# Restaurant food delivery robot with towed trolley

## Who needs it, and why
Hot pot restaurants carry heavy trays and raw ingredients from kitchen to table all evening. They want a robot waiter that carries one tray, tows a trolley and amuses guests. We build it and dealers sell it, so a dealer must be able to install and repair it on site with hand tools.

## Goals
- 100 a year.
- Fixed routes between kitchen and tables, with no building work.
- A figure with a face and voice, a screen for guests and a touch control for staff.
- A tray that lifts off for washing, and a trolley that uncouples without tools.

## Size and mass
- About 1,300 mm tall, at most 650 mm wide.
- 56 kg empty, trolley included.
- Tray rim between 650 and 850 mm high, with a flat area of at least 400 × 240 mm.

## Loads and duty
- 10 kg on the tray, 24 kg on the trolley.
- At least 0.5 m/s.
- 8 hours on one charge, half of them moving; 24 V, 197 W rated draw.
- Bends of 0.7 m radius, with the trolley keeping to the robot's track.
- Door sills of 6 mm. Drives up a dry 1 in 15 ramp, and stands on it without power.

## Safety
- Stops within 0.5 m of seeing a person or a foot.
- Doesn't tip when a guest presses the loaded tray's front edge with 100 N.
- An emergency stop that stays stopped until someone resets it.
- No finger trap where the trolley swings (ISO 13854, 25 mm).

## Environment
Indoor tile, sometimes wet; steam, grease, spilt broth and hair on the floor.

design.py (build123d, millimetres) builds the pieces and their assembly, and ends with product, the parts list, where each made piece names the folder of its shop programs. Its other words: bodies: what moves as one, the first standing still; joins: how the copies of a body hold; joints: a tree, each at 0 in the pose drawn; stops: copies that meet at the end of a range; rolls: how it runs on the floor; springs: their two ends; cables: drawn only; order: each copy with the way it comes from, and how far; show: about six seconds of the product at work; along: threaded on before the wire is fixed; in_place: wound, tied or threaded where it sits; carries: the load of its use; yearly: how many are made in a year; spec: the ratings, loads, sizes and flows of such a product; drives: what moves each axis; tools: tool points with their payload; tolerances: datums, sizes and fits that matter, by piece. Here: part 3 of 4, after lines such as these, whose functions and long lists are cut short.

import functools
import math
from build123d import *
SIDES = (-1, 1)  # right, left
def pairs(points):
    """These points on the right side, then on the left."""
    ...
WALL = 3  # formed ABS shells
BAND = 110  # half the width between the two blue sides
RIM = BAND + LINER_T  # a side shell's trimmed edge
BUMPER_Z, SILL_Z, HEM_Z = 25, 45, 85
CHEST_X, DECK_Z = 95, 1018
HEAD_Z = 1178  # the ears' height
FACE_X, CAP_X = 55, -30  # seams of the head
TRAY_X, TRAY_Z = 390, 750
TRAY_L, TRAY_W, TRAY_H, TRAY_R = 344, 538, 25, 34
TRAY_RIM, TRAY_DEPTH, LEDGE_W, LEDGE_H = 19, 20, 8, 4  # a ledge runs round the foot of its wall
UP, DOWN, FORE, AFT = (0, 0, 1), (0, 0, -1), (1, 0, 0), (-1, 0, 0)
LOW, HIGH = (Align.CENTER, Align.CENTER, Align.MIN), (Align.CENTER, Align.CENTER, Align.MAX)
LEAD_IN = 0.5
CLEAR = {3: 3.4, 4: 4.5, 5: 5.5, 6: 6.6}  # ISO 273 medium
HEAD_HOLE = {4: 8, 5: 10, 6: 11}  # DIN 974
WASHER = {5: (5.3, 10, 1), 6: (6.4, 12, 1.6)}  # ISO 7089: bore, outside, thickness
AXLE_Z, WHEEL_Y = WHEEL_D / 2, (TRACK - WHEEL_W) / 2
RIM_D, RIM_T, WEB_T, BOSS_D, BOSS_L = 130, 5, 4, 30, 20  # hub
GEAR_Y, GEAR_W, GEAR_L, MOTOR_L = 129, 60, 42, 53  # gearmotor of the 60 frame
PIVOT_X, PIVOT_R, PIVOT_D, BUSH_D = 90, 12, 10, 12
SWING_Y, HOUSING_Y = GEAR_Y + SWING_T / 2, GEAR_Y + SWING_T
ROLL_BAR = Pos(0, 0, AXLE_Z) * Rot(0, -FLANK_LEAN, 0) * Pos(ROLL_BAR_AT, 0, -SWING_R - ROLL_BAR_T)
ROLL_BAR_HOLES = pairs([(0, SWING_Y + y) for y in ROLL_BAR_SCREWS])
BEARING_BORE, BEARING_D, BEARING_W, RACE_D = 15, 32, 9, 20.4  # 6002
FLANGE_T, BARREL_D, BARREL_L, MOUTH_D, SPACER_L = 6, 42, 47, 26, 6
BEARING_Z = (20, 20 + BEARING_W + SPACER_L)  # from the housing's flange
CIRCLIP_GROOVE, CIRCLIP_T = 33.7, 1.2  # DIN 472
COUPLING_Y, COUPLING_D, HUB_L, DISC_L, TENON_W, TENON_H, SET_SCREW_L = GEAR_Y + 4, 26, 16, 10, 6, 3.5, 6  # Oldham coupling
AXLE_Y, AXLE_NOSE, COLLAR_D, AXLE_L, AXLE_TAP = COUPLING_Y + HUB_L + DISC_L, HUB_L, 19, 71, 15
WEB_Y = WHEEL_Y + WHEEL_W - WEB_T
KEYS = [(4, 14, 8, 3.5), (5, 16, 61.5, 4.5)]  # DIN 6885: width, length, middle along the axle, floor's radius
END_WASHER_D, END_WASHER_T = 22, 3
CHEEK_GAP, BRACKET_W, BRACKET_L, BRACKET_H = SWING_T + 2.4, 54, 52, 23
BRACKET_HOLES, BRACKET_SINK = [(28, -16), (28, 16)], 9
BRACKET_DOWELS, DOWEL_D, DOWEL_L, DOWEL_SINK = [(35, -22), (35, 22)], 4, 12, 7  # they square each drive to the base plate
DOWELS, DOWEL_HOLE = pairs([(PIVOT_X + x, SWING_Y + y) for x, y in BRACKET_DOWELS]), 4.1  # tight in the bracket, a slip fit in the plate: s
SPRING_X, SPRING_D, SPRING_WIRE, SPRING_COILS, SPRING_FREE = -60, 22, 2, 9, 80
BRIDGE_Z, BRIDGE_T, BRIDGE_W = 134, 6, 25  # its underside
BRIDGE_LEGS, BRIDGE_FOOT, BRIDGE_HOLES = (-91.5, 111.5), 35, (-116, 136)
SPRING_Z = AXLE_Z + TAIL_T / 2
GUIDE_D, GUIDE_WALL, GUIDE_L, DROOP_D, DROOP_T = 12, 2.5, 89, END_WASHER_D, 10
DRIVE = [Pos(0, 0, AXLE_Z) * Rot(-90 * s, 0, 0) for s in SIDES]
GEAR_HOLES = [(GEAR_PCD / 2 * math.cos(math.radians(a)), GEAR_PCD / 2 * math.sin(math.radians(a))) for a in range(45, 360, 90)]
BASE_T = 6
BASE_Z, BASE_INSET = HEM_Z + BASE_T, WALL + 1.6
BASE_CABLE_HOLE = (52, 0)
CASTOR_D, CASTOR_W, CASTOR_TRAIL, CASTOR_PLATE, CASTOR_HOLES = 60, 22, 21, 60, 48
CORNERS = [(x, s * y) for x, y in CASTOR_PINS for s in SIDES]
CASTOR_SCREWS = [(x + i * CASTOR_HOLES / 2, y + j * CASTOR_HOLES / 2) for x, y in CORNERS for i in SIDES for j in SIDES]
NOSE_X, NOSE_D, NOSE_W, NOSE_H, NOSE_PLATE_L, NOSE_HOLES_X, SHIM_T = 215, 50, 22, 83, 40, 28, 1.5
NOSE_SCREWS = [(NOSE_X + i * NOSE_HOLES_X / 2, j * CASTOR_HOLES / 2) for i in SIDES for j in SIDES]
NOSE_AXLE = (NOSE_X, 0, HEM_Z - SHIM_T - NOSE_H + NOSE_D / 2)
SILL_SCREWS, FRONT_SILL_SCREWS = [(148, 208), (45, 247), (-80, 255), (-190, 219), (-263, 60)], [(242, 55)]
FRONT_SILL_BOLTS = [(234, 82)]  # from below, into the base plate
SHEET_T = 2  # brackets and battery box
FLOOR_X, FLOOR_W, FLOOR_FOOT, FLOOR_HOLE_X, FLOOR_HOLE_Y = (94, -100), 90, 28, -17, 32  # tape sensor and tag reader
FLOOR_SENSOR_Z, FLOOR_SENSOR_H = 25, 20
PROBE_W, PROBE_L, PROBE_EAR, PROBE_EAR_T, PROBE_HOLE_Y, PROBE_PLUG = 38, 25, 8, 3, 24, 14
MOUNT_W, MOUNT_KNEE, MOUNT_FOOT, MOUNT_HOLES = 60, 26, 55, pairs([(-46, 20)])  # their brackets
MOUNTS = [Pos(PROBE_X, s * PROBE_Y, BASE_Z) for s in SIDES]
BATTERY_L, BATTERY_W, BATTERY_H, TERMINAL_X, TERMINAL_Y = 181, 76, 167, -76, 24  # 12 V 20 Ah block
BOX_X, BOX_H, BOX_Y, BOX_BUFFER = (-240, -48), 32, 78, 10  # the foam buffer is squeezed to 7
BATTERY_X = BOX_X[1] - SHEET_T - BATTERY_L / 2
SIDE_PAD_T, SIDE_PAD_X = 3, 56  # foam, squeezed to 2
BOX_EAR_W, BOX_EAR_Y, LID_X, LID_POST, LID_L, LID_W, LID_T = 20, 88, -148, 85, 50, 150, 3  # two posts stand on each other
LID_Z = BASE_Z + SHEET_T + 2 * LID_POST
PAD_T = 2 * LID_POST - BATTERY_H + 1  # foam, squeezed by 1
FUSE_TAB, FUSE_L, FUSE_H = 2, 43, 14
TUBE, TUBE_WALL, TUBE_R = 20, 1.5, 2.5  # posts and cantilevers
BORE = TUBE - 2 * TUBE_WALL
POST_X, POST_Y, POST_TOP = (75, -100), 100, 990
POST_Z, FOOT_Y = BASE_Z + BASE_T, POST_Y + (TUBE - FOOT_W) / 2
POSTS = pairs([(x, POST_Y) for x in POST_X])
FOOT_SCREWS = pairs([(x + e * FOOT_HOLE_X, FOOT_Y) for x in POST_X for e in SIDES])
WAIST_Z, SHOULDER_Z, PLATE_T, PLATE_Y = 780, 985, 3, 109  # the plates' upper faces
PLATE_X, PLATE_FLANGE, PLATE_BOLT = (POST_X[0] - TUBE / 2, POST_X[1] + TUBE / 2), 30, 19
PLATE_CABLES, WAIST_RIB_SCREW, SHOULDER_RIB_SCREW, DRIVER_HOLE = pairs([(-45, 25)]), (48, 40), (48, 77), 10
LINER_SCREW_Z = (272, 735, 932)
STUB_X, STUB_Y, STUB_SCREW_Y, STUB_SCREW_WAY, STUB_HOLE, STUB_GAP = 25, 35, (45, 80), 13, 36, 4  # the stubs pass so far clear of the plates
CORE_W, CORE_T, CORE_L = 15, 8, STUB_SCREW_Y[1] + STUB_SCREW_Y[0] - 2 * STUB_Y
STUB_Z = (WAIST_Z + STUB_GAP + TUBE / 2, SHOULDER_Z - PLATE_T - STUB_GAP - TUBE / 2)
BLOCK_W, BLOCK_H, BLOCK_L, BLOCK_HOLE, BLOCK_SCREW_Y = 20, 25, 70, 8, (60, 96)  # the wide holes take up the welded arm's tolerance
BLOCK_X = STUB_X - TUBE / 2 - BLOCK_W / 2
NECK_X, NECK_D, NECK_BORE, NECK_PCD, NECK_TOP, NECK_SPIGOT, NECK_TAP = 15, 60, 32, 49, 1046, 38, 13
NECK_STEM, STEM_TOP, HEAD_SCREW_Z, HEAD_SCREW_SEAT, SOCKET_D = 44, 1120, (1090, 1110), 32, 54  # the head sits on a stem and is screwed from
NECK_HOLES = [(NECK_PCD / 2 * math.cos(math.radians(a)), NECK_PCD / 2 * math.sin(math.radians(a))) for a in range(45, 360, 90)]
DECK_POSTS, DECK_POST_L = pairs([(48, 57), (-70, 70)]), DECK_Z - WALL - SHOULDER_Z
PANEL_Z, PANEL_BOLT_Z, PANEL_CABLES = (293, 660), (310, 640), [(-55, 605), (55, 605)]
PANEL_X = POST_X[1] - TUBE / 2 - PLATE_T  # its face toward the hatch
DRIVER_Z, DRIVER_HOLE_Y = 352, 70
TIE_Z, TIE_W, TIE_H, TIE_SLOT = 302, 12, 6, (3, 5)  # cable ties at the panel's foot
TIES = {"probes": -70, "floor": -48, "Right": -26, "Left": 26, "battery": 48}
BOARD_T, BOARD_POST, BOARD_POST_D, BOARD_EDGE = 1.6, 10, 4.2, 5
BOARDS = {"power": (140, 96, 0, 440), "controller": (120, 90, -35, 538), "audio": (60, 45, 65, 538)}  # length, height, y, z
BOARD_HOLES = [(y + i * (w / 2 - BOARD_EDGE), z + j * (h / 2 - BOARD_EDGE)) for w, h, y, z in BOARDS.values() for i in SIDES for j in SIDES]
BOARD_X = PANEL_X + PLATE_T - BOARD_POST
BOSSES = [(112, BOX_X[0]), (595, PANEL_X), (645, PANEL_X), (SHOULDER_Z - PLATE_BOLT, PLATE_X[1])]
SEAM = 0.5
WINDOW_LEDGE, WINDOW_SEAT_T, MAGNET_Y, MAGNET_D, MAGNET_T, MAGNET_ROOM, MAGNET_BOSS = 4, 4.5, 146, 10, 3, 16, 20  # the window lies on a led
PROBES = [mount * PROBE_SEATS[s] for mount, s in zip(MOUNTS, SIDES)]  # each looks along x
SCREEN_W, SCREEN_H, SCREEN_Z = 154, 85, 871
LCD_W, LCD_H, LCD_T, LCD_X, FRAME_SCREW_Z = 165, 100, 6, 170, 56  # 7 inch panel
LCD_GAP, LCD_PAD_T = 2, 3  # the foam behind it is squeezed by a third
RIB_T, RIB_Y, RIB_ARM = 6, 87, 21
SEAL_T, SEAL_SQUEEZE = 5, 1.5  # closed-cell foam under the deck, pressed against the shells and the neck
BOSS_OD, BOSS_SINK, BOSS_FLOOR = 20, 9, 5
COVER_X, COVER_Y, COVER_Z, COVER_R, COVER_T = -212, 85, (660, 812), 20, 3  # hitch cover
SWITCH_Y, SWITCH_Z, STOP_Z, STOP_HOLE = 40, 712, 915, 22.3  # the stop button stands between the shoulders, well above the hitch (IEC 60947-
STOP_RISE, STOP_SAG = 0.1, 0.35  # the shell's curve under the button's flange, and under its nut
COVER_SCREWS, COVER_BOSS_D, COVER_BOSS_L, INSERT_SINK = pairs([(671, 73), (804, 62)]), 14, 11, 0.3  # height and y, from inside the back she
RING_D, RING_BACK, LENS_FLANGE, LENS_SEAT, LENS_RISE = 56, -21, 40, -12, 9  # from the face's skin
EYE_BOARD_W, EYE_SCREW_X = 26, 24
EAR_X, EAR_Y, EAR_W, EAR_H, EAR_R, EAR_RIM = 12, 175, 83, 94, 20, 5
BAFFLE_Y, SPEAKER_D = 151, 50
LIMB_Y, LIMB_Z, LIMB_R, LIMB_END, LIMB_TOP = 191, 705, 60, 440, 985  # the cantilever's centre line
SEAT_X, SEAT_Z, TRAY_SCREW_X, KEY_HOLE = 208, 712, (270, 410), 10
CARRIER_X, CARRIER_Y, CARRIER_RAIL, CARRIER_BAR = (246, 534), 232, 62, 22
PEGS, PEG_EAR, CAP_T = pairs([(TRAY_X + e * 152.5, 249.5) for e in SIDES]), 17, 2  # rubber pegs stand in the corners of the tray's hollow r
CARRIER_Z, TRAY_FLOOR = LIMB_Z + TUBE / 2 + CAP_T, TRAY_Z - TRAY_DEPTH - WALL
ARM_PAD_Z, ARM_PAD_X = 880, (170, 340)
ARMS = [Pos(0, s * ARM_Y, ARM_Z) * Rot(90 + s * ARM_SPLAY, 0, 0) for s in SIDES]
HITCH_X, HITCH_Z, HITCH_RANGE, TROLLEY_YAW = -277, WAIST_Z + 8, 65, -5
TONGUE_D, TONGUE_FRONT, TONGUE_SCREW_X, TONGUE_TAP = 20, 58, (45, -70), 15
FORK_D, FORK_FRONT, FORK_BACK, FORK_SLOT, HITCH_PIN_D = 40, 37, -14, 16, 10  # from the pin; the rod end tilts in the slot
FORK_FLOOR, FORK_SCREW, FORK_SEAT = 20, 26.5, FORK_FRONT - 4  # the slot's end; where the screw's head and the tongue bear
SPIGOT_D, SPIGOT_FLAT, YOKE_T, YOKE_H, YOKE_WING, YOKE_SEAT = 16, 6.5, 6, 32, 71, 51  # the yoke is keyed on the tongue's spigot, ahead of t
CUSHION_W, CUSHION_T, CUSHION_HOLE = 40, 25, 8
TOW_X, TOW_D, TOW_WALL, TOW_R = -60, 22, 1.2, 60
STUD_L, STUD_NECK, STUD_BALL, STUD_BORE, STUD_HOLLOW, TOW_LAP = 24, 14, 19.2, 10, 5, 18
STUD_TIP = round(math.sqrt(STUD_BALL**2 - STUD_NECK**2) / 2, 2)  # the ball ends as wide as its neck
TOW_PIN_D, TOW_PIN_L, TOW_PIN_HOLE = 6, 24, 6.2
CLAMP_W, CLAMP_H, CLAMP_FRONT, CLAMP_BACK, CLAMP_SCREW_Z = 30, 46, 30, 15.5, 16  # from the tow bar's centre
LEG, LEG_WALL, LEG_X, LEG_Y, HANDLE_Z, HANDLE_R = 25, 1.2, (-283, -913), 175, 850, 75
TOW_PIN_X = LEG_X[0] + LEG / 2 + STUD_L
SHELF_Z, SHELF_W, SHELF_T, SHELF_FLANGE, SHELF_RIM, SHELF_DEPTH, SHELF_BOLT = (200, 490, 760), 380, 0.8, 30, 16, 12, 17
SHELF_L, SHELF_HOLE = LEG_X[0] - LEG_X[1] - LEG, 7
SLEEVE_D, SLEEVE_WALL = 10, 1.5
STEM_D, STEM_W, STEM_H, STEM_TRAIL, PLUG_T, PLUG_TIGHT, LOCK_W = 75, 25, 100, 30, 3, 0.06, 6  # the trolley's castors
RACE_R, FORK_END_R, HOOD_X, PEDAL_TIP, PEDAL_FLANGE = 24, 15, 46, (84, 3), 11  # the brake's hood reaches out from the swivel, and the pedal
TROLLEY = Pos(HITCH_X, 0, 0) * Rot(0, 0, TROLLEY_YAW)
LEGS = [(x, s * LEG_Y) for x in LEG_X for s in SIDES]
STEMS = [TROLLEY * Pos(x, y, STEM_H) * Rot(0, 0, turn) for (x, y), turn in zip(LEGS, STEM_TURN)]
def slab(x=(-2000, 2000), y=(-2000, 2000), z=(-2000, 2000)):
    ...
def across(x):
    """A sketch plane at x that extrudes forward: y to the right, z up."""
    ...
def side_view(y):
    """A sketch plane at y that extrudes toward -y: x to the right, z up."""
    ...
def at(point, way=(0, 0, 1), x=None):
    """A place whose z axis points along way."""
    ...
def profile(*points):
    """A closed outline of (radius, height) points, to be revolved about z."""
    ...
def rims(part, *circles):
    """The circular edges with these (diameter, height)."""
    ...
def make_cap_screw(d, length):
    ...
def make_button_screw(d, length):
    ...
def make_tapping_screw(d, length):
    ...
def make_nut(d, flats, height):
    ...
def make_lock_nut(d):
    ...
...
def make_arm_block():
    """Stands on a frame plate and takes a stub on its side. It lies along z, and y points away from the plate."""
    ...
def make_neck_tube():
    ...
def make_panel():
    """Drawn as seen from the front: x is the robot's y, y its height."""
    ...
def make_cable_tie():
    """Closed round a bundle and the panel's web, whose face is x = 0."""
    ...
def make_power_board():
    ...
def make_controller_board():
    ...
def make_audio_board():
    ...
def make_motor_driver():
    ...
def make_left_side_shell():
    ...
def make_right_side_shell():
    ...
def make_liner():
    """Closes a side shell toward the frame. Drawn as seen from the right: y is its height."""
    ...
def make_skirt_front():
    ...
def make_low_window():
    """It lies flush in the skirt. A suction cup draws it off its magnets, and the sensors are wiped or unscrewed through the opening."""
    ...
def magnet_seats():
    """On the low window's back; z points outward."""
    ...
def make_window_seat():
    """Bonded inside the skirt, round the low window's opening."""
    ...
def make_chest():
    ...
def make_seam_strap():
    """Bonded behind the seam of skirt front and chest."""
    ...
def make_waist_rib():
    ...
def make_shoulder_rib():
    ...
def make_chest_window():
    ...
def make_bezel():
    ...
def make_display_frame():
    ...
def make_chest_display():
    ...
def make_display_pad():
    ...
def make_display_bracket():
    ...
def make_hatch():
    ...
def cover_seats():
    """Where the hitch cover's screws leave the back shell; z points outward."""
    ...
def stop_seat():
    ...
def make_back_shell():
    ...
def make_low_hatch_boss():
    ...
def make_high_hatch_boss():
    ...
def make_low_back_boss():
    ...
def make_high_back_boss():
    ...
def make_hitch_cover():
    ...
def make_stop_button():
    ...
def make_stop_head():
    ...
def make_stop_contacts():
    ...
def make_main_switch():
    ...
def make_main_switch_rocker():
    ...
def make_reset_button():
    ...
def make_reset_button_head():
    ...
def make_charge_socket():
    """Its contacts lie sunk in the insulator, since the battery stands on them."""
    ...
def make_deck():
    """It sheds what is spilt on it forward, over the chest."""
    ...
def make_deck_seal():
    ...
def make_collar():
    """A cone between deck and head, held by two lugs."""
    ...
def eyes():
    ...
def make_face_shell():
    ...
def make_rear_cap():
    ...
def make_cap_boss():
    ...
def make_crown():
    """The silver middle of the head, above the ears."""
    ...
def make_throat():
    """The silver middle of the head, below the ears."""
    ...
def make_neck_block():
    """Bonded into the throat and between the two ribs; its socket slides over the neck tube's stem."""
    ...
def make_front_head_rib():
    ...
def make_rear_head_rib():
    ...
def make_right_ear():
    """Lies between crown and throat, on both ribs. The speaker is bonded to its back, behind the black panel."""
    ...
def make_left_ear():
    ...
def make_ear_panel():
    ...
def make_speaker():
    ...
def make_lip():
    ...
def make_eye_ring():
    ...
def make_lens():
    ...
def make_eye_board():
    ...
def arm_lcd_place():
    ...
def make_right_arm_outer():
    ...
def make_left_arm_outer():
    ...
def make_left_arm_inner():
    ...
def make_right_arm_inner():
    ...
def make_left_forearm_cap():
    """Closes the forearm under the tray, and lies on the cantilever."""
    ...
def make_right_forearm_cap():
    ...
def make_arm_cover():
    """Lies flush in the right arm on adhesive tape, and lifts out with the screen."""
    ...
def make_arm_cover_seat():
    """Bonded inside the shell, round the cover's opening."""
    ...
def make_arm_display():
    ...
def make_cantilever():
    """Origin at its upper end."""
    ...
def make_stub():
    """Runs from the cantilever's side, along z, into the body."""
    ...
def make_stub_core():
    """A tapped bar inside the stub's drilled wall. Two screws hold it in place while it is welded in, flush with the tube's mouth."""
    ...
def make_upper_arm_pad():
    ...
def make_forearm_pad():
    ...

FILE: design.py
def tray_form(inset, below=0):
    """Origin in the middle of the rim's top; below: so far on past the trimmed edge."""
    draft, slope, ledge = 6, 28, TRAY_DEPTH - LEDGE_H
    with BuildPart() as form:
        shrink = inset / math.cos(math.radians(draft)) - below * math.tan(math.radians(draft))
        with BuildSketch(Plane.XY.offset(-TRAY_H - below)):
            RectangleRounded(TRAY_L - 2 * shrink, TRAY_W - 2 * shrink, TRAY_R - shrink)
        extrude(amount=TRAY_H + below - inset, taper=draft)
        for top, depth, margin, lean in ((0, ledge, TRAY_RIM, slope), (ledge, LEDGE_H, TRAY_RIM + ledge * math.tan(math.radians(slope)) + LEDGE_W, 45)):
            grow = inset * math.tan(math.radians(45 - lean / 2)) - margin
            with BuildSketch(Plane.XY.offset(-top - inset)):
                RectangleRounded(TRAY_L + 2 * grow, TRAY_W + 2 * grow, TRAY_R + 10 + grow)
            extrude(amount=-depth, taper=lean, mode=Mode.SUBTRACT)
        flat = lambda depth: next(f for f in form.faces().filter_by(Plane.XY) if abs(f.center().Z + depth + inset) < 0.01)
        fillet(flat(0).edges(), 7 - inset)
        fillet(flat(ledge).outer_wire().edges(), 4 + inset)
        fillet(flat(ledge).inner_wires()[0].edges(), 5 - inset)
        fillet(flat(TRAY_DEPTH).edges(), 3 + inset)
    return form.part


def make_tray():
    with BuildPart() as tray:
        add(tray_form(0))
        add(tray_form(WALL), mode=Mode.SUBTRACT)
    return tray.part


def make_tray_carrier():
    """A ladder frame that the tray lies on, with an ear at each corner for its peg."""
    (rear, front), window = CARRIER_X, (CARRIER_X[1] - CARRIER_X[0] - 3 * CARRIER_BAR) / 2
    with BuildPart() as carrier:
        with BuildSketch() as plan:
            with Locations(((rear + front) / 2, 0)):
                Rectangle(front - rear, 2 * CARRIER_Y)
            for x, y in PEGS:
                with Locations(Pos(x, y) * Rot(0, 0, math.degrees(math.atan2(math.copysign(2, y), math.copysign(1, x - TRAY_X)))) * Pos(-15, 0)):
                    SlotCenterToCenter(30, PEG_EAR)
            fillet([v for v in plan.vertices() if abs(abs(v.Y) - CARRIER_Y) < 1e-3 or min(abs(v.X - x) for x in CARRIER_X) < 1e-3], 5)
            with Locations(((rear + front) / 2, 0)), GridLocations(window + CARRIER_BAR, 0, 2, 1):
                RectangleRounded(window, 2 * (CARRIER_Y - CARRIER_RAIL), 15, mode=Mode.SUBTRACT)
            for d, points in ((6, pairs([(x, LIMB_Y) for x in TRAY_SCREW_X])), (5, PEGS)):
                with Locations(points):
                    Circle(d / 2, mode=Mode.SUBTRACT)
        extrude(amount=TRAY_FLOOR - CARRIER_Z)
    return carrier.part

def make_hitch_tongue(milled=True):
    """It lies along z, forward from the pin; x is up. Its screws stand beside the waist plate's two flanges."""
    length, flat, spigot, tip, shoulder = TONGUE_FRONT - HITCH_X, WAIST_Z - HITCH_Z, SPIGOT_D - 0.1, FORK_SEAT + LEAD_IN, FORK_FRONT + YOKE_T
    with BuildPart() as tongue:
        revolve(profile((0, tip), (spigot / 2, tip), (spigot / 2, shoulder), (TONGUE_D / 2, shoulder), (TONGUE_D / 2, length), (0, length)), Axis.Z)
        chamfer(rims(tongue, (spigot, tip), (TONGUE_D, length)), LEAD_IN)
        with Locations((0, 0, tip)):
            Hole(3, TONGUE_TAP + 4)
        if milled:
            add(slab(x=(-50, flat), z=(PLATE_X[1] - HITCH_X, 500)), mode=Mode.SUBTRACT)
            add(slab(x=(-50, -SPIGOT_FLAT), z=(0, shoulder)), mode=Mode.SUBTRACT)
            with Locations([at((0, 0, x - HITCH_X), FORE) for x in TONGUE_SCREW_X]):
                Hole(3, TONGUE_D)
    return tongue.part


def yoke_wing(s):
    """The knee of the yoke's wing on this side, in its middle plane; z points at the tow bar, where that stands at the end of its swing."""
    swing, reach = math.radians(HITCH_RANGE), -TOW_X - TOW_D / 2 - CUSHION_T - YOKE_T / 2
    across_y = (reach + (FORK_FRONT + YOKE_T / 2) * math.cos(swing)) / math.sin(swing)
    return at((0, s * across_y, YOKE_T / 2), (0, s * math.sin(swing), -math.cos(swing)), (0, s * math.cos(swing), math.sin(swing)))


def cushion_seat(s):
    """Where the buffer on this side lies on its wing, in the robot's frame; z points at the tow bar."""
    return at((HITCH_X + FORK_FRONT, 0, HITCH_Z), FORE, UP) * yoke_wing(s) * Pos(YOKE_SEAT, 0, YOKE_T / 2)


def make_yoke_buffer():
    with BuildPart() as buffer:
        Box(CUSHION_W, CUSHION_W, CUSHION_T, align=LOW)
        fillet(buffer.edges().filter_by_position(Axis.Z, 1, CUSHION_T), 8)
    return buffer.part


def make_stop_yoke():
    """Ends the trolley's swing: the tow bar meets a buffer on either wing. It lies as the tongue does."""
    right, left = ([tuple((yoke_wing(s) * Pos(x, 0, 0)).position)[1:] for x in (0, YOKE_WING)] for s in SIDES)
    with BuildPart() as yoke:
        with BuildSketch(Plane.YZ):
            with BuildLine():
                FilletPolyline(*right[::-1], *left, radius=1.5 * YOKE_T)
            trace(line_width=YOKE_T)
        extrude(amount=YOKE_H / 2, both=True)
        with BuildSketch():
            Circle(SPIGOT_D / 2 + 0.1)
            with Locations((-SPIGOT_FLAT - 0.1, 0)):
                Rectangle(SPIGOT_D, SPIGOT_D, align=(Align.MAX, Align.CENTER), mode=Mode.SUBTRACT)
        extrude(amount=YOKE_T, mode=Mode.SUBTRACT)
        with Locations([yoke_wing(s) * Pos(YOKE_SEAT, 0, 0) for s in SIDES]):
            Hole(CUSHION_HOLE / 2, YOKE_T)
    return yoke.part


def make_hitch_fork(milled=True):
    """One screw, reached through the slot, clamps it and the yoke on the tongue; without them the back shell slides off."""
    with BuildPart() as fork:
        revolve(profile((HEAD_HOLE[6] / 2, FORK_BACK), (FORK_D / 2, FORK_BACK), (FORK_D / 2, FORK_FRONT), (SPIGOT_D / 2, FORK_FRONT), (SPIGOT_D / 2, FORK_SEAT),
                        (CLEAR[6] / 2, FORK_SEAT), (CLEAR[6] / 2, FORK_SCREW), (HEAD_HOLE[6] / 2, FORK_SCREW)), Axis.Z)
        chamfer(rims(fork, (FORK_D, FORK_BACK), (FORK_D, FORK_FRONT)), 3)
        if milled:
            with Locations((0, 0, FORK_FLOOR)):
                Box(FORK_SLOT, 2 * FORK_D, FORK_D, align=HIGH, mode=Mode.SUBTRACT)
            with Locations(at((0, 0, 0), FORE)):
                Hole(HITCH_PIN_D / 2, FORK_D)
    return fork.part


def make_hitch_pin():
    with BuildPart() as pin:
        revolve(profile((0, -50), (4.2, -50), (HITCH_PIN_D / 2 - 0.04, -48), (HITCH_PIN_D / 2 - 0.04, 0), (9, 0), (9, 3), (8, 4), (0, 4)), Axis.Z)
        with Locations(at((0, 0, -45.5), (0, 1, 0))):
            Hole(1.6, HITCH_PIN_D)
    return pin.part


def make_r_clip():
    wire, length = 2, 41  # DIN 11024
    grip, loop, bend, y = (HITCH_PIN_D + wire) / 2 + 0.05, 2.4 * wire, 2 * wire, 3.2 * wire
    x = math.sqrt((grip + bend) ** 2 - y**2)
    back = -x - math.sqrt((bend + loop) ** 2 - (y - loop) ** 2)
    f, g, tip = loop / (loop + bend), grip / (grip + bend), length + back - loop - wire / 2
    with BuildPart() as clip:
        with BuildLine() as centre:
            Line((tip, 0), (back, 0))
            eye = TangentArc((back, 0), (back + f * (-x - back), loop + f * (y - loop)), tangent=(-1, 0))
            waist = TangentArc(eye @ 1, (-g * x, g * y), tangent=eye % 1)
            jaw = TangentArc(waist @ 1, (g * x, g * y), tangent=waist % 1)
            TangentArc(jaw @ 1, (x + 0.77 * bend, y - 0.64 * bend), tangent=jaw % 1)
        with BuildSketch(Plane((tip, 0, 0), z_dir=AFT)):
            Circle(wire / 2)
        sweep(path=centre.line)
    return clip.part


def make_rod_end():
    """The stud points to -x."""
    with BuildPart() as body:
        Cylinder(14, 10.5)
        fillet(body.edges().filter_by(GeomType.CIRCLE), 1.5)
        with Locations(at((-11, 0, 0), AFT)):
            Cylinder(5, 37, align=LOW)
        Sphere(9.55, mode=Mode.SUBTRACT)
    return body.part


def make_rod_end_ball():
    with BuildPart() as ball:
        Sphere(9.52)
        Box(20, 20, 14, mode=Mode.INTERSECT)
        Hole(HITCH_PIN_D / 2)
    return ball.part


def clamp_half(depth, radius):
    """The tow bar runs along z; the half lies toward +x."""
    with BuildPart() as half:
        with BuildSketch() as outline:
            with Locations((SEAM, 0)):
                Rectangle(depth - SEAM, CLAMP_H, align=(Align.MIN, Align.CENTER))
            fillet(outline.vertices().group_by(Axis.X)[-1], radius)
            Circle(TOW_D / 2, mode=Mode.SUBTRACT)
        extrude(amount=CLAMP_W / 2, both=True)
    return half.part


def make_clamp_body():
    with BuildPart() as body:
        add(clamp_half(CLAMP_FRONT, 12))
        with Locations(at((CLAMP_FRONT, 0, 0), FORE)):
            Hole(5, CLAMP_FRONT)
        with Locations([at((SEAM, e * CLAMP_SCREW_Z, 0), AFT) for e in SIDES]):
            Hole(2.5, 17)
    return body.part


def make_clamp_cap():
    with BuildPart() as cap:
        add(clamp_half(CLAMP_BACK, 2))
        with Locations([at((0, e * CLAMP_SCREW_Z, 0), FORE) for e in SIDES]):
            Hole(CLEAR[5] / 2, CLAMP_H)
    return cap.part


def make_tow_bar():
    back = TOW_PIN_X - TOW_LAP - TOW_X
    with BuildPart() as bar:
        with BuildLine() as centre:
            FilletPolyline((back, -LEG_Y), (0, -LEG_Y), (0, LEG_Y), (back, LEG_Y), radius=TOW_R)
        with BuildSketch(across(back)), Locations((-LEG_Y, 0)):
            Circle(TOW_D / 2)
            Circle(TOW_D / 2 - TOW_WALL, mode=Mode.SUBTRACT)
        sweep(path=centre.line)
        with Locations([at((TOW_PIN_X - TOW_X, s * LEG_Y, 0), (0, 1, 0)) for s in SIDES]):
            Hole(TOW_PIN_HOLE / 2, TOW_D)
    return bar.part


def make_tow_stud():
    """Its foot is hollow, to weld well on the leg's thin wall."""
    with BuildPart() as stud:
        with Locations((0, 0, STUD_L)):
            Sphere(STUD_BALL / 2)
        split(bisect_by=Plane.XY.offset(STUD_L + STUD_TIP), keep=Keep.BOTTOM)
        Cylinder(STUD_NECK / 2, STUD_L, align=LOW)
        Hole(STUD_BORE / 2, STUD_HOLLOW)
        with Locations(at((0, 0, STUD_L), (0, 1, 0))):
            Hole(TOW_PIN_D / 2, STUD_BALL)
    return stud.part


def make_end_frame():
    foot = STEM_H + PLUG_T
    with BuildPart() as frame:
        with BuildLine(Plane.YZ) as centre:
            FilletPolyline((-LEG_Y, foot), (-LEG_Y, HANDLE_Z), (LEG_Y, HANDLE_Z), (LEG_Y, foot), radius=HANDLE_R)
        sweep(Pos(0, -LEG_Y, foot) * square_tube(LEG, LEG_WALL), centre.line)
        with Locations([at((-LEG / 2, s * LEG_Y, z - SHELF_BOLT), AFT) for s in SIDES for z in SHELF_Z]):
            CounterBoreHole(CLEAR[6] / 2, SLEEVE_D / 2 + 0.1, LEG / 2, LEG + 1)
    return frame.part


def make_shelf_sleeve():
    """Goes into the leg from the shelf's side, so that the screw can't crush it."""
    return make_ring(SLEEVE_D - 2 * SLEEVE_WALL, SLEEVE_D, LEG - LEG_WALL)


def shelf_form(inset, flange=SHELF_FLANGE):
    """Origin in the middle of the rim's top."""
    with BuildPart() as form:
        with BuildSketch(Plane.XY.offset(-flange)):
            RectangleRounded(SHELF_L - 2 * inset, SHELF_W - 2 * inset, 8 - inset)
        extrude(amount=flange - inset)
        grow = inset * math.tan(math.radians(22.5)) - SHELF_RIM
        with BuildSketch(Plane.XY.offset(-inset)):
            RectangleRounded(SHELF_L + 2 * grow, SHELF_W + 2 * grow, 30 + SHELF_RIM + grow)
        extrude(amount=-SHELF_DEPTH, taper=45, mode=Mode.SUBTRACT)
        fillet(form.edges().group_by(Axis.Z)[-1], 4 - inset)
        fillet(form.edges().filter_by_position(Axis.Z, -SHELF_DEPTH - inset - 0.01, -SHELF_DEPTH - inset + 0.01), 6 + inset)
    return form.part


def make_shelf():
    with BuildPart() as shelf:
        add(shelf_form(0))
        add(shelf_form(SHELF_T), mode=Mode.SUBTRACT)
        with Locations([at((e * SHELF_L / 2, s * LEG_Y, -SHELF_BOLT), FORE) for e in SIDES for s in SIDES]):
            Hole(SHELF_HOLE / 2, 3)
    return shelf.part


def make_leg_plug():
    with BuildPart() as plug:
        with BuildSketch():
            RectangleRounded(LEG, LEG, TUBE_R)
        extrude(amount=PLUG_T)
        with BuildSketch():
            RectangleRounded(LEG - 2 * LEG_WALL + PLUG_TIGHT, LEG - 2 * LEG_WALL + PLUG_TIGHT, 3)
        extrude(amount=28)
        Hole(5)
    return plug.part


def make_stem_castor_head(square=False):
    """square: its stem is a ribbed plug, which keeps it in line with the leg, and its rim is notched for the direction lock."""
    with BuildPart() as head:
        revolve(profile((0, 25), (4, 25), (5, 24), (5, 0), (RACE_R, 0), (RACE_R, -5), (6, -5), (6, -7.9), (8.5, -7.9), (8.5, -9.9), (0, -9.9)), Axis.Z)
        fillet(rims(head, (2 * RACE_R, 0)), 4)
        if square:
            add(make_leg_plug())
            with Locations((RACE_R, 0, 0)):
                Box(10, LOCK_W + 0.1, 12, mode=Mode.SUBTRACT)
    return head.part


def make_stem_castor_fork(brake=False, lock=False):
    axle, inside, top, sheet = (STEM_TRAIL, STEM_D / 2 - STEM_H), STEM_W + 4, -5.2, 2.5
    with BuildPart() as fork:
        with BuildSketch(Plane.XZ):
            Polygon((-16, top), (-16, top - 8), (axle[0] - 12, axle[1] - 9), (axle[0] + FORK_END_R, axle[1]), (HOOD_X - 18, top - 14), (HOOD_X - 18, top), align=None)
            with Locations(axle):
                Circle(FORK_END_R + 0.1)
        extrude(amount=inside / 2 + sheet, both=True)
        if brake:  # hood and pedal, released: two channels, one in the other
            with BuildSketch(Plane.XZ):
                Polygon((0, top), (0, top - 14), (HOOD_X, top - 14), (HOOD_X, top), align=None)
            extrude(amount=inside / 2 + sheet, both=True)
        with Locations((0, 0, top - sheet)):
            Box(200, inside, 100, align=HIGH, mode=Mode.SUBTRACT)
        with Locations((0, 0, top)):
            Cylinder(RACE_R, sheet, align=HIGH)
        if brake:
            tip_x, tip_z = PEDAL_TIP
            for drop, half, mode in ((0, inside / 2, Mode.ADD), (2, inside / 2 - 2, Mode.SUBTRACT)):
                with BuildSketch(Plane.XZ) as side:
                    Polygon((HOOD_X - 6, top - 1 - drop), (HOOD_X - 6, top - 1 - PEDAL_FLANGE - drop), (tip_x - drop, tip_z - PEDAL_FLANGE / 2 - drop), (tip_x - drop, tip_z - drop), align=None)
                    fillet(side.vertices().group_by(Axis.X)[-1], 2)
                extrude(amount=half, both=True, mode=mode)
        if lock:  # the direction lock's tab, set
            with BuildSketch(Plane.XZ):
                Polygon((24, top), (24, top - sheet), (48, -19), (49.5, -17), align=None)
            extrude(amount=inside / 4, both=True)
            with Locations((RACE_R - 1, 0, top)):
                Box(7, LOCK_W, 4, align=LOW)
        Hole(6.05, 10)
        with Locations(at((axle[0], 0, axle[1]), (0, 1, 0))):
            Cylinder(6.8, inside + 11.4)
            Cylinder(6.8, inside, mode=Mode.SUBTRACT)
            Cylinder(4, inside)
    return fork.part


if __name__ == "__main__":
    OUT = [(0, s, 0) for s in SIDES]
    PIVOTS = [place * Pos(PIVOT_X, 0, 0) for place in DRIVE]
    GUIDES = [Pos(SPRING_X, s * SWING_Y, BRIDGE_Z - GUIDE_L) for s in SIDES]
    CASTORS = [Pos(x, y, HEM_Z) for x, y in CORNERS]
    HUBS = [place * Pos(0, 0, COUPLING_Y) * turn for place in DRIVE for turn in (Rot(0, 0, 0), Pos(0, 0, 2 * HUB_L + DISC_L) * Rot(180, 0, 0))]
    PILOTS = pairs(SILL_SCREWS) + pairs(FRONT_SILL_SCREWS)
    PLATE_BOLTS = [(x, y, z - PLATE_BOLT, 1 if x > 0 else -1) for z in (WAIST_Z, SHOULDER_Z) for x, y in POSTS]
    PANEL_BOLTS = [(s * POST_Y, z) for z in PANEL_BOLT_Z for s in SIDES]
    LINER_SCREWS = [(x, s, z) for s in SIDES for x in POST_X for z in LINER_SCREW_Z]
    STUBS = [(s, z, e) for s in SIDES for z, e in zip(STUB_Z, (-1, 1))]  # side, height, and which way the plate lies
    SHELF_BOLTS = [(x, s * LEG_Y, z - SHELF_BOLT, e) for x, e in zip(LEG_X, (1, -1)) for z in SHELF_Z for s in SIDES]
    BOARD_AT = {name: at((BOARD_X, y, z), AFT) for name, (_, _, y, z) in BOARDS.items()}
    STOP, SWITCH, SOCKET = stop_seat(), at((COVER_X, -SWITCH_Y, SWITCH_Z), AFT), at((COVER_X + COVER_T, SWITCH_Y, SWITCH_Z), AFT)
    RESET, TONGUE = at((COVER_X, 0, SWITCH_Z), AFT), at((HITCH_X, 0, HITCH_Z), FORE, UP)
    RIB_SCREWS = [(x, y, z) for z, screw in ((WAIST_Z, WAIST_RIB_SCREW), (SHOULDER_Z, SHOULDER_RIB_SCREW)) for x, y in pairs([screw])]
    HITCH, TOW = TROLLEY * Pos(0, 0, HITCH_Z), TROLLEY * Pos(TOW_X, 0, HITCH_Z)
    STEM_AXLE = at((STEM_TRAIL, 0, STEM_D / 2 - STEM_H), OUT[1])
    right_post, left_post = make_right_hand_post(), make_left_hand_post()
    sill, bumper, foot, liner, shelf, end_frame = make_sill(), make_bumper(), make_post_foot(), make_liner(), make_shelf(), make_end_frame()
    assembly = Compound(children=[
        Pos(0, 0, HEM_Z) * make_base_plate(),  # Base plate-1
        Pos(*BASE_CABLE_HOLE, BASE_Z) * make_grommet(BASE_T),  # Base grommet-1
        *[place * make_castor_plate() for place in CASTORS],  # Castor plate
        *[place * make_castor_fork() for place in CASTORS],  # Castor fork
        *[place * at((-CASTOR_TRAIL, 0, CASTOR_D / 2 - HEM_Z), OUT[1]) * make_castor_wheel(CASTOR_D, CASTOR_W, 6) for place in CASTORS],  # Castor wheel
        *[at((x, y, HEM_Z - 3), DOWN) * make_cap_screw(6, 10) for x, y in CASTOR_SCREWS],  # Castor screw
        Pos(NOSE_X, 0, HEM_Z - SHIM_T) * make_anti_tip_shim(),  # Anti-tip shim-1
        Pos(NOSE_X, 0, HEM_Z - SHIM_T) * make_anti_tip_fork(),  # Anti-tip fork-1
        at(NOSE_AXLE, OUT[1]) * make_anti_tip_wheel(),  # Anti-tip wheel-1
        *[at((x, y, HEM_Z - SHIM_T - 3), DOWN) * make_cap_screw(6, 10) for x, y in NOSE_SCREWS],  # Anti-tip screw
        *[place * Pos(0, 0, GEAR_Y) * make_swing_arm() for place in DRIVE],  # Swing arm
        *[place * at((0, 0, y), way) * make_bush() for place in PIVOTS for y, way in ((GEAR_Y, DOWN), (HOUSING_Y, UP))],  # Pivot bush
        *[place * Pos(0, 0, GEAR_Y) * make_gearmotor() for place in DRIVE],  # Gearmotor
        *[place * Pos(0, 0, GEAR_Y) * make_gearmotor_shaft() for place in DRIVE],  # Gearmotor shaft
        *[place * make_coupling_hub() for place in HUBS],  # Coupling hub
        *[place * at((KEYS[0][3] + KEYS[0][0] + SET_SCREW_L, 0, HUB_L / 2), FORE) * make_set_screw() for place in HUBS],  # Coupling screw
        *[place * Pos(0, 0, COUPLING_Y + HUB_L + DISC_L / 2) * make_coupling_disc() for place in DRIVE],  # Coupling disc
        *[place * Pos(0, 0, HOUSING_Y) * make_bearing_housing() for place in DRIVE],  # Bearing housing
        *[place * Pos(0, 0, HOUSING_Y + z) * make_ring(RACE_D + 0.1, BEARING_D, BEARING_W) for place in DRIVE for z in BEARING_Z],  # Bearing outer ring
        *[place * Pos(0, 0, HOUSING_Y + z) * make_ring(BEARING_BORE, RACE_D, BEARING_W) for place in DRIVE for z in BEARING_Z],  # Bearing inner ring
        *[place * Pos(0, 0, HOUSING_Y + BEARING_Z[0] + BEARING_W) * make_outer_spacer() for place in DRIVE],  # Outer spacer
        *[place * Pos(0, 0, HOUSING_Y + z + BEARING_W) * make_inner_spacer() for place in DRIVE for z in BEARING_Z],  # Inner spacer
        *[place * Pos(0, 0, HOUSING_Y + BEARING_Z[0] - CIRCLIP_T) * make_circlip() for place in DRIVE],  # Circlip
        *[place * Pos(0, 0, AXLE_Y) * make_axle() for place in DRIVE],  # Axle
        *[place * Pos(KEYS[0][3], 0, AXLE_Y + KEYS[0][2]) * make_key(*KEYS[0][:2]) for place in DRIVE],  # Coupling key
        *[place * Pos(KEYS[1][3], 0, AXLE_Y + KEYS[1][2]) * make_key(*KEYS[1][:2]) for place in DRIVE],  # Wheel key
        *[place * Pos(x, y, HOUSING_Y + FLANGE_T) * make_cap_screw(5, 50) for place in DRIVE for x, y in GEAR_HOLES],  # Gearmotor screw
        *[place * Pos(0, 0, WHEEL_Y) * make_wheel_hub() for place in DRIVE],  # Wheel hub
        *[place * Pos(0, 0, WHEEL_Y) * make_tyre() for place in DRIVE],  # Tyre
        *[place * make_end_washer() for place in [p * Pos(0, 0, WEB_Y + BOSS_L) for p in DRIVE] + [p * Rot(180, 0, 0) for p in GUIDES]],  # End washer
        *[place * Pos(0, 0, WEB_Y + BOSS_L + END_WASHER_T) * make_button_screw(6, 16) for place in DRIVE],  # Wheel screw with thread lock
        *[Pos(PIVOT_X, s * SWING_Y, AXLE_Z) * make_pivot_bracket() for s in SIDES],  # Pivot bracket
        *[at((PIVOT_X + x, s * SWING_Y + y, HEM_Z - BRACKET_H + BRACKET_SINK), DOWN) * make_cap_screw(6, 20) for s in SIDES for x, y in BRACKET_HOLES],  # Pivot bracket screw
        *[Pos(x, y, HEM_Z - DOWEL_SINK) * make_dowel(DOWEL_D, DOWEL_L) for x, y in DOWELS],  # Bracket dowel
        ROLL_BAR * make_anti_roll_bar(),  # Anti-roll bar-1
        *[ROLL_BAR * at((x, y, 0), DOWN) * make_cap_screw(5, 16) for x, y in ROLL_BAR_HOLES],  # Anti-roll screw
        *[place * Pos(0, 0, SWING_Y + BRACKET_W / 2) * make_pivot_pin() for place in PIVOTS],  # Pivot pin
        *[place * Pos(0, 0, SWING_Y - BRACKET_W / 2 - 1.15) * make_e_clip() for place in PIVOTS],  # E-clip
        *[Pos(SPRING_X, s * SWING_Y, SPRING_Z) * make_spring() for s in SIDES],  # Spring
        *[Pos(0, s * SWING_Y, BASE_Z) * make_spring_bridge() for s in SIDES],  # Spring bridge
        *[Pos(x, s * SWING_Y, BASE_Z + BRIDGE_T) * make_cap_screw(6, 12) for s in SIDES for x in BRIDGE_HOLES],  # Bridge screw
        *[Pos(0, s * SWING_Y, BRIDGE_Z) * make_buffer() for s in SIDES],  # Buffer
        *[place * make_spring_guide() for place in GUIDES],  # Spring guide
        *[place * make_droop_washer() for place in GUIDES],  # Droop washer
        *[place * at((0, 0, -END_WASHER_T), DOWN) * make_cap_screw(6, 100) for place in GUIDES],  # Guide screw
        *[Pos(x, 0, HEM_Z) * make_floor_bracket() for x in FLOOR_X],  # Floor bracket
        *[at((x + FLOOR_HOLE_X, s * FLOOR_HOLE_Y, HEM_Z - SHEET_T), DOWN) * make_cap_screw(4, 6) for x in FLOOR_X for s in SIDES],  # Floor bracket screw
        Pos(FLOOR_X[0], 0, FLOOR_SENSOR_Z + FLOOR_SENSOR_H / 2) * make_floor_sensor(20, 180),  # Tape sensor-1
        Pos(FLOOR_X[1], 0, FLOOR_SENSOR_Z + FLOOR_SENSOR_H / 2) * make_floor_sensor(50, 100),  # Tag reader-1
        *[at((x - SHEET_T, s * FLOOR_HOLE_Y, FLOOR_SENSOR_Z + FLOOR_SENSOR_H / 2), AFT) * make_cap_screw(4, 8) for x in FLOOR_X for s in SIDES],  # Floor sensor screw
        *[place * sill for place in (at((0, 0, HEM_Z), DOWN), Pos(0, 0, SILL_Z))],  # Sill
        Pos(0, 0, SILL_Z) * make_front_sill(),  # Front sill-1
        *[Pos(x, y, BASE_Z) * make_tapping_screw(4.8, 19) for x, y in pairs(SILL_SCREWS)],  # Sill screw
        *[Pos(x, y, SILL_Z - 1) * make_ring(*WASHER[5]) for x, y in pairs(FRONT_SILL_BOLTS)],  # Front sill washer
        *[at((x, y, SILL_Z - 1), DOWN) * make_cap_screw(5, 50) for x, y in pairs(FRONT_SILL_BOLTS)],  # Front sill screw
        *[place * bumper for place in (at((0, 0, SILL_Z), DOWN), Pos(0, 0, BUMPER_Z))],  # Bumper
        *[at((x, y, BUMPER_Z - 1), DOWN) * make_tapping_screw(4.8, 38) for x, y in PILOTS],  # Bumper screw
        *[Pos(x, y, BUMPER_Z - 1) * make_ring(*WASHER[5]) for x, y in PILOTS],  # Bumper washer
        Pos(0, 0, BUMPER_Z) * make_contact_strip(),  # Contact strip-1
        MOUNTS[0] * make_sensor_bracket(),  # Sensor bracket-1
        MOUNTS[1] * make_raised_bracket(),  # Raised bracket-1
        *[place * Pos(x, y, SHEET_T) * make_cap_screw(4, 6) for place in MOUNTS for x, y in MOUNT_HOLES],  # Sensor bracket screw
        *[place * at((0, 0, 0), FORE) * make_obstacle_sensor() for place in PROBES],  # Obstacle sensor
        *[place * at((-SHEET_T, s * PROBE_HOLE_Y, 0), AFT) * make_clinch_nut(3) for place in PROBES for s in SIDES],  # Sensor nut
        *[place * at((PROBE_EAR_T, s * PROBE_HOLE_Y, 0), FORE) * make_cap_screw(3, 8) for place in PROBES for s in SIDES],  # Sensor screw
        Pos(0, 0, BASE_Z) * make_battery_box(),  # Battery box-1
        *[Pos(BATTERY_X, s * BATTERY_W / 2, BASE_Z + SHEET_T) * make_battery() for s in SIDES],  # Battery
        *[Pos(LID_X, s * BOX_EAR_Y, BASE_Z + SHEET_T + z) * make_standoff(5, 8, LID_POST, 8) for z in (0, LID_POST) for s in SIDES],  # Lid post
        Pos(LID_X, 0, LID_Z - PAD_T) * make_battery_pad(),  # Battery pad-1
        at((BOX_X[0] + SHEET_T, 0, BOSSES[0][0]), FORE) * make_battery_buffer(),  # Battery buffer-1
        *[at((BATTERY_X + e * SIDE_PAD_X, s * BOX_Y, BASE_Z + BOX_H / 2), (0, -s, 0)) * make_battery_side_pad() for s in SIDES for e in SIDES],  # Battery side pad
        Pos(LID_X, 0, LID_Z) * make_battery_lid(),  # Battery lid-1
        Pos(LID_X, -BOX_EAR_Y, LID_Z + LID_T) * make_battery_fuse(),  # Battery fuse-1
        *[Pos(LID_X, s * BOX_EAR_Y, LID_Z + LID_T + FUSE_TAB * (s < 0)) * make_cap_screw(5, 12) for s in SIDES],  # Lid screw
        *[Pos(*POSTS[k], POST_Z) * Rot(0, 0, 180 * (k % 2)) * right_post for k in (0, 3)],  # Right-hand post
        *[Pos(*POSTS[k], POST_Z) * Rot(0, 0, 180 * (k % 2)) * left_post for k in (1, 2)],  # Left-hand post
        *[Pos(x, y, BASE_Z) * foot for x, y in pairs([(x, FOOT_Y) for x in POST_X])],  # Post foot
        *[Pos(x, y, POST_Z) * make_cap_screw(6, 12) for x, y in FOOT_SCREWS],  # Foot screw
        Pos(0, 0, WAIST_Z) * make_waist_plate(),  # Waist plate-1
        Pos(0, 0, SHOULDER_Z) * make_shoulder_plate(),  # Shoulder plate-1
        *[at((x - e * (TUBE / 2 + PLATE_T), y, z), (-e, 0, 0)) * make_clinch_nut(6) for x, y, z, e in PLATE_BOLTS],  # Plate nut
        *[at((x - e * BORE / 2, y, z), (e, 0, 0)) * make_cap_screw(6, 10) for x, y, z, e in PLATE_BOLTS],  # Plate screw
        *[place * make_grommet(PLATE_T) for place in [Pos(x, y, WAIST_Z) for x, y in PLATE_CABLES] + [at((PANEL_X, y, z), AFT) for y, z in PANEL_CABLES]],  # Grommet
        *[at((BLOCK_X, s * STUB_Y, z + e * (TUBE / 2 + STUB_GAP - BLOCK_H / 2)), (0, s, 0), (s * e, 0, 0)) * make_arm_block() for s, z, e in STUBS],  # Arm block
        *[at((BLOCK_X, s * y, z + e * (TUBE / 2 + STUB_GAP + PLATE_T)), (0, 0, e)) * make_cap_screw(6, 20) for s, z, e in STUBS for y in BLOCK_SCREW_Y],  # Arm block screw
        *[at((x, y, z - PLATE_T), DOWN) * make_clinch_nut(4) for x, y, z in RIB_SCREWS],  # Rib nut
        Pos(NECK_X, 0, SHOULDER_Z) * make_neck_tube(),  # Neck tube-1
        *[at((NECK_X + x, y, SHOULDER_Z - PLATE_T), DOWN) * make_cap_screw(5, 12) for x, y in NECK_HOLES],  # Neck screw
        Location(across(PANEL_X)) * make_panel(),  # Panel-1
        *[at((POST_X[1] - BORE / 2, y, z), FORE) * make_cap_screw(6, 10) for y, z in PANEL_BOLTS],  # Panel screw

        *[at((PANEL_X, y, z), AFT) * make_clinch_nut(6) for y, z in PANEL_BOLTS],  # Panel nut
        *[at((PANEL_X + PLATE_T, y, z), AFT) * make_ring(3, BOARD_POST_D, BOARD_POST) for y, z in BOARD_HOLES],  # Board post
        BOARD_AT["power"] * make_power_board(),  # Power board-1
        BOARD_AT["controller"] * make_controller_board(),  # Controller board-1
        BOARD_AT["audio"] * make_audio_board(),  # Audio board-1
        *[at((BOARD_X - BOARD_T, y, z), AFT) * make_cap_screw(3, 8) for y, z in BOARD_HOLES],  # Board screw
        at((PANEL_X, 0, DRIVER_Z), AFT) * make_motor_driver(),  # Motor driver-1
        *[at((PANEL_X + PLATE_T, s * DRIVER_HOLE_Y, DRIVER_Z), FORE) * make_clinch_nut(4) for s in SIDES],  # Driver nut
        *[at((PANEL_X - 3, s * DRIVER_HOLE_Y, DRIVER_Z), AFT) * make_cap_screw(4, 10) for s in SIDES],  # Driver screw
        *[Pos(PANEL_X, y, TIE_Z) * make_cable_tie() for y in TIES.values()],  # Cable tie
        Location() * make_right_side_shell(),  # Right side shell-1
        Location() * make_left_side_shell(),  # Left side shell-1
        *[Location(side_view(y)) * liner for y in (-BAND, RIM)],  # Liner
        *[at((x, s * BAND, z), (0, -s, 0)) * make_insert(4) for x, s, z in LINER_SCREWS],  # Liner insert
        *[at((x, s * (BAND - TUBE_WALL), z), (0, -s, 0)) * make_cap_screw(4, 8) for x, s, z in LINER_SCREWS],  # Liner screw
        *[Pos(STUB_X, s * LIMB_Y, LIMB_TOP) * make_cantilever() for s in SIDES],  # Cantilever
        *[at((STUB_X, s * (LIMB_Y - TUBE / 2), z), (0, -s, 0), (0, 0, s)) * make_stub() for s, z, e in STUBS],  # Stub
        *[at((STUB_X - (BORE - CORE_T) / 2, s * STUB_Y, z), (0, s, 0), (0, 0, s)) * make_stub_core() for s, z, e in STUBS],  # Stub core
        *[at((BLOCK_X - BLOCK_W / 2, s * y, z), AFT) * make_ring(*WASHER[6]) for s, z, e in STUBS for y in STUB_SCREW_Y],  # Stub washer
        *[at((BLOCK_X - BLOCK_W / 2 - WASHER[6][2], s * y, z), AFT) * make_cap_screw(6, 35) for s, z, e in STUBS for y in STUB_SCREW_Y],  # Stub screw
        *[Pos(STUB_X, s * (LIMB_Y - TUBE / 2), ARM_PAD_Z) * Rot(0, 0, 90 + 90 * s) * make_upper_arm_pad() for s in SIDES],  # Upper arm pad
        *[Pos(x, s * (LIMB_Y - TUBE / 2), LIMB_Z - 1) * Rot(0, 0, 90 + 90 * s) * make_forearm_pad() for s in SIDES for x in ARM_PAD_X],  # Forearm pad
        ARMS[0] * make_right_arm_inner(),  # Right arm inner-1
        ARMS[0] * make_right_arm_outer(),  # Right arm outer-1
        ARMS[1] * make_left_arm_inner(),  # Left arm inner-1
        ARMS[1] * make_left_arm_outer(),  # Left arm outer-1
        Location() * make_right_forearm_cap(),  # Right forearm cap-1
        Location() * make_left_forearm_cap(),  # Left forearm cap-1
        ARMS[0] * make_arm_cover_seat(),  # Arm cover seat-1
        ARMS[0] * make_arm_cover(),  # Arm cover-1
        ARMS[0] * arm_lcd_place() * make_arm_display(),  # Arm display-1
        Location() * make_skirt_front(),  # Skirt front-1
        Location() * make_low_window(),  # Low window-1
        Location() * make_window_seat(),  # Window seat-1
        *[place * Pos(0, 0, -k * MAGNET_T) * make_magnet() for k in (1, 2) for place in magnet_seats()],  # Window magnet
        Location() * make_chest(),  # Chest-1
        Location() * make_seam_strap(),  # Seam strap-1
        Pos(0, 0, WAIST_Z) * make_waist_rib(),  # Waist rib-1
        Pos(0, 0, SHOULDER_Z) * make_shoulder_rib(),  # Shoulder rib-1
        *[Pos(x, y, z + RIB_T) * make_cap_screw(4, 12) for x, y, z in RIB_SCREWS],  # Rib screw
        Location() * make_chest_window(),  # Chest window-1
        Location() * make_bezel(),  # Bezel-1
        Location() * make_display_frame(),  # Display frame-1
        at((LCD_X + LCD_GAP, 0, SCREEN_Z), FORE, (0, 1, 0)) * make_chest_display(),  # Chest display-1
        at((LCD_X, 0, SCREEN_Z), FORE) * make_display_pad(),  # Display pad-1
        at((LCD_X, 0, SCREEN_Z), AFT) * make_display_bracket(),  # Display bracket-1
        *[at((LCD_X - SHEET_T, 0, SCREEN_Z + e * FRAME_SCREW_Z), AFT) * make_tapping_screw(3.5, 13) for e in SIDES],  # Display screw
        Pos(TRAY_X, 0, TRAY_Z) * make_tray(),  # Tray-1
        Pos(0, 0, CARRIER_Z) * make_tray_carrier(),  # Tray carrier-1
        *[at((x, s * LIMB_Y, CARRIER_Z), DOWN) * make_insert(5) for s in SIDES for x in TRAY_SCREW_X],  # Tray insert
        *[Pos(x, y, TRAY_FLOOR) * make_insert(4) for x, y in PEGS],  # Peg insert
        *[at((x, y, TRAY_FLOOR), DOWN) * make_buffer() for x, y in PEGS],  # Tray peg
        *[at((x, s * LIMB_Y, LIMB_Z + BORE / 2), DOWN) * make_cap_screw(5, 12) for s in SIDES for x in TRAY_SCREW_X],  # Tray screw
        *[Pos(x, y, SHOULDER_Z) * make_standoff(4, 7, DECK_POST_L) for x, y in DECK_POSTS],  # Deck post
        *[at((x, y, SHOULDER_Z - PLATE_T), DOWN) * make_cap_screw(4, 10) for x, y in DECK_POSTS],  # Deck post screw
        Pos(0, 0, DECK_Z - WALL) * make_deck(),  # Deck-1
        Pos(0, 0, DECK_Z - WALL - SEAL_T) * make_deck_seal(),  # Deck seal-1
        Location() * make_collar(),  # Collar-1
        *[Pos(x, y, DECK_Z + WALL * (x > 0)) * make_button_screw(4, 12) for x, y in DECK_POSTS],  # Deck screw
        Location() * make_throat(),  # Throat-1
        Location() * make_neck_block(),  # Neck block-1
        at((FACE_X - RIB_T / 2, 0, HEAD_Z), FORE, (0, 1, 0)) * make_front_head_rib(),  # Front head rib-1
        at((CAP_X - RIB_T / 2, 0, HEAD_Z), FORE, (0, 1, 0)) * make_rear_head_rib(),  # Rear head rib-1
        at((CAP_X + RIB_T / 2, 0, HEAD_Z), FORE) * make_insert(4),  # Cap insert-1
        Location() * make_crown(),  # Crown-1
        Location() * make_right_ear(),  # Right ear-1
        Location() * make_left_ear(),  # Left ear-1
        *[at((NECK_X - HEAD_SCREW_SEAT, 0, z), AFT) * make_cap_screw(5, 16) for z in HEAD_SCREW_Z],  # Head screw
        *[at((EAR_X, s * BAFFLE_Y, HEAD_Z), (0, s, 0)) * make_speaker() for s in SIDES],  # Speaker
        *[at((EAR_X, s * (EAR_Y - 3), HEAD_Z), (0, s, 0)) * make_ear_panel() for s in SIDES],  # Ear panel
        Location() * make_face_shell(),  # Face shell-1
        Location() * make_lip(),  # Lip-1
        *[place * make_eye_ring() for place in eyes()],  # Eye ring
        *[place * Pos(0, 0, LENS_SEAT) * make_lens() for place in eyes()],  # Lens
        *[place * Pos(0, 0, RING_BACK - BOARD_T) * make_eye_board() for place in eyes()],  # Eye board
        *[place * at((e * EYE_SCREW_X, 0, RING_BACK - BOARD_T), DOWN) * make_tapping_screw(2.9, 9.5) for place in eyes() for e in SIDES],  # Eye screw
        Location() * make_rear_cap(),  # Rear cap-1
        Location() * make_cap_boss(),  # Cap boss-1
        at((CAP_X - RIB_T / 2 - BOSS_FLOOR, 0, HEAD_Z), AFT) * make_cap_screw(4, 12),  # Cap screw-1
        Location() * make_back_shell(),  # Back shell-1
        Location() * make_hatch(),  # Hatch-1
        Location() * make_low_hatch_boss(),  # Low hatch boss-1
        Location() * make_high_hatch_boss(),  # High hatch boss-1
        Location() * make_low_back_boss(),  # Low back boss-1
        Location() * make_high_back_boss(),  # High back boss-1
        *[at((x + (PLATE_T if z > LID_Z else SHEET_T), 0, z), FORE) * make_clinch_nut(4) for z, x in BOSSES],  # Back nut
        *[at((x - BOSS_FLOOR, 0, z), AFT) * make_cap_screw(4, 12) for z, x in BOSSES],  # Back screw
        Location() * make_hitch_cover(),  # Hitch cover-1
        *[seat * at((0, 0, INSERT_SINK), DOWN) * make_insert(4) for seat in cover_seats()],  # Cover insert
        *[seat * at((0, 0, -WALL), DOWN) * make_cap_screw(4, 8) for seat in cover_seats()],  # Cover screw
        STOP * make_stop_button(),  # Stop button-1
        STOP * make_stop_head(),  # Stop button head-1
        STOP * Pos(0, 0, -WALL - STOP_SAG - 6) * make_ring(22, 29, 6),  # Stop button nut-1
        STOP * make_stop_contacts(),  # Stop button contacts-1
        SWITCH * make_main_switch(),  # Main switch-1
        SWITCH * make_main_switch_rocker(),  # Main switch rocker-1
        RESET * make_reset_button(),  # Reset button-1
        RESET * make_reset_button_head(),  # Reset button head-1
        RESET * Pos(0, 0, -COVER_T - 3) * make_nut(16, 18, 3),  # Reset button nut-1
        SOCKET * make_charge_socket(),  # Charge socket-1
        SOCKET * Pos(0, 0, COVER_T) * make_nut(16, 18, 2),  # Socket nut-1
        TONGUE * make_hitch_tongue(),  # Hitch tongue-1
        *[at((x, 0, WAIST_Z - PLATE_T), DOWN) * make_cap_screw(6, 20) for x in TONGUE_SCREW_X],  # Tongue screw
        TONGUE * Pos(0, 0, FORK_FRONT) * make_stop_yoke(),  # Stop yoke-1
        *[cushion_seat(s) * make_yoke_buffer() for s in SIDES],  # Yoke buffer
        TONGUE * make_hitch_fork(),  # Hitch fork-1
        at((HITCH_X + FORK_SCREW, 0, HITCH_Z), AFT) * make_cap_screw(6, 20),  # Fork screw-1
        Pos(HITCH_X, 0, HITCH_Z + FORK_D / 2) * make_hitch_pin(),  # Hitch pin-1
        Pos(HITCH_X, 0, HITCH_Z + FORK_D / 2 - 45.5) * Rot(0, 0, 90) * make_r_clip(),  # R-clip-1
        HITCH * make_rod_end(),  # Rod end-1
        HITCH * make_rod_end_ball(),  # Rod end ball-1
        TOW * at((CLAMP_FRONT, 0, 0), FORE) * make_nut(10, 16, 5),  # Jam nut-1
        TOW * Rot(90, 0, 0) * make_clamp_body(),  # Clamp body-1
        TOW * Rot(90, 180, 0) * make_clamp_cap(),  # Clamp cap-1
        *[TOW * at((-CLAMP_BACK, 0, e * CLAMP_SCREW_Z), AFT) * make_cap_screw(5, 25) for e in SIDES],  # Clamp screw
        TOW * make_tow_bar(),  # Tow bar-1
        *[TROLLEY * at((TOW_PIN_X - STUD_L, s * LEG_Y, HITCH_Z), FORE, UP) * make_tow_stud() for s in SIDES],  # Tow stud
        *[TROLLEY * at((TOW_PIN_X, s * LEG_Y - TOW_PIN_L / 2, HITCH_Z), OUT[1]) * make_dowel(TOW_PIN_D, TOW_PIN_L) for s in SIDES],  # Tow pin
        *[TROLLEY * Pos(x, 0, 0) * Rot(0, 0, turn) * end_frame for x, turn in zip(LEG_X, (0, 180))],  # End frame
        *[TROLLEY * at((x - e * LEG / 2, y, z), (e, 0, 0)) * make_shelf_sleeve() for x, y, z, e in SHELF_BOLTS],  # Shelf sleeve
        *[TROLLEY * Pos(sum(LEG_X) / 2, 0, z) * shelf for z in SHELF_Z],  # Shelf
        *[TROLLEY * at((x + e * LEG / 2, y, z), (e, 0, 0)) * make_button_screw(6, 35) for x, y, z, e in SHELF_BOLTS],  # Shelf screw
        *[TROLLEY * at((x - e * (LEG / 2 + SHELF_T), y, z), (-e, 0, 0), UP) * make_lock_nut(6) for x, y, z, e in SHELF_BOLTS],  # Shelf nut
        *[TROLLEY * Pos(*LEGS[k], STEM_H) * make_leg_plug() for k in (0, 2, 3)],  # Leg plug
        STEMS[0] * make_stem_castor_head(),  # Front castor head-1
        STEMS[0] * make_stem_castor_fork(brake=True),  # Front castor fork-1
        STEMS[0] * STEM_AXLE * make_castor_wheel(STEM_D, STEM_W, 8),  # Front castor wheel-1
        STEMS[1] * make_stem_castor_head(square=True),  # Tracking castor head-1
        STEMS[1] * make_stem_castor_fork(lock=True),  # Tracking castor fork-1
        STEMS[1] * STEM_AXLE * make_castor_wheel(STEM_D, STEM_W, 8),  # Tracking castor wheel-1
        *[place * make_stem_castor_head() for place in STEMS[2:]],  # Rear castor head
        *[place * make_stem_castor_fork() for place in STEMS[2:]],  # Rear castor fork
        *[place * STEM_AXLE * make_castor_wheel(STEM_D, STEM_W, 8) for place in STEMS[2:]],  # Rear castor wheel
    ])


def made(material, finish, *names, **more):
    return {name: {"folder": name.lower().replace(" ", "_").replace("-", "_"), "material": material, "finish": finish, **more} for name in names}


def standard(size, *names, **more):
    return {name: {"bought": size, **more} for name in names}


def unit(bought, material, finish, grams, *threads, **more):
    return {"bought": bought, "material": material, "finish": finish, "grams": grams, **({"threads": list(threads)} if threads else {}), **more}


def thread(male, d, pitch, start, end):
    return {"male": male, "d": d, "pitch": pitch, "from": list(start), "to": list(end)}


def copies(name, first, last=None):
    """Copies first to last of a piece; with one number."""
    return [f"{name}-{i}" for i in range(first if last else 1, (last or first) + 1)]


def of_side(name, each, i):
    """The copies on side i."""
    return copies(name, each * (i - 1) + 1, each * i)


def put(names, way, travel, **more):
    return {"put": [names] if isinstance(names, str) else names, "from": [round(v, 4) for v in way], "travel": travel, **more}
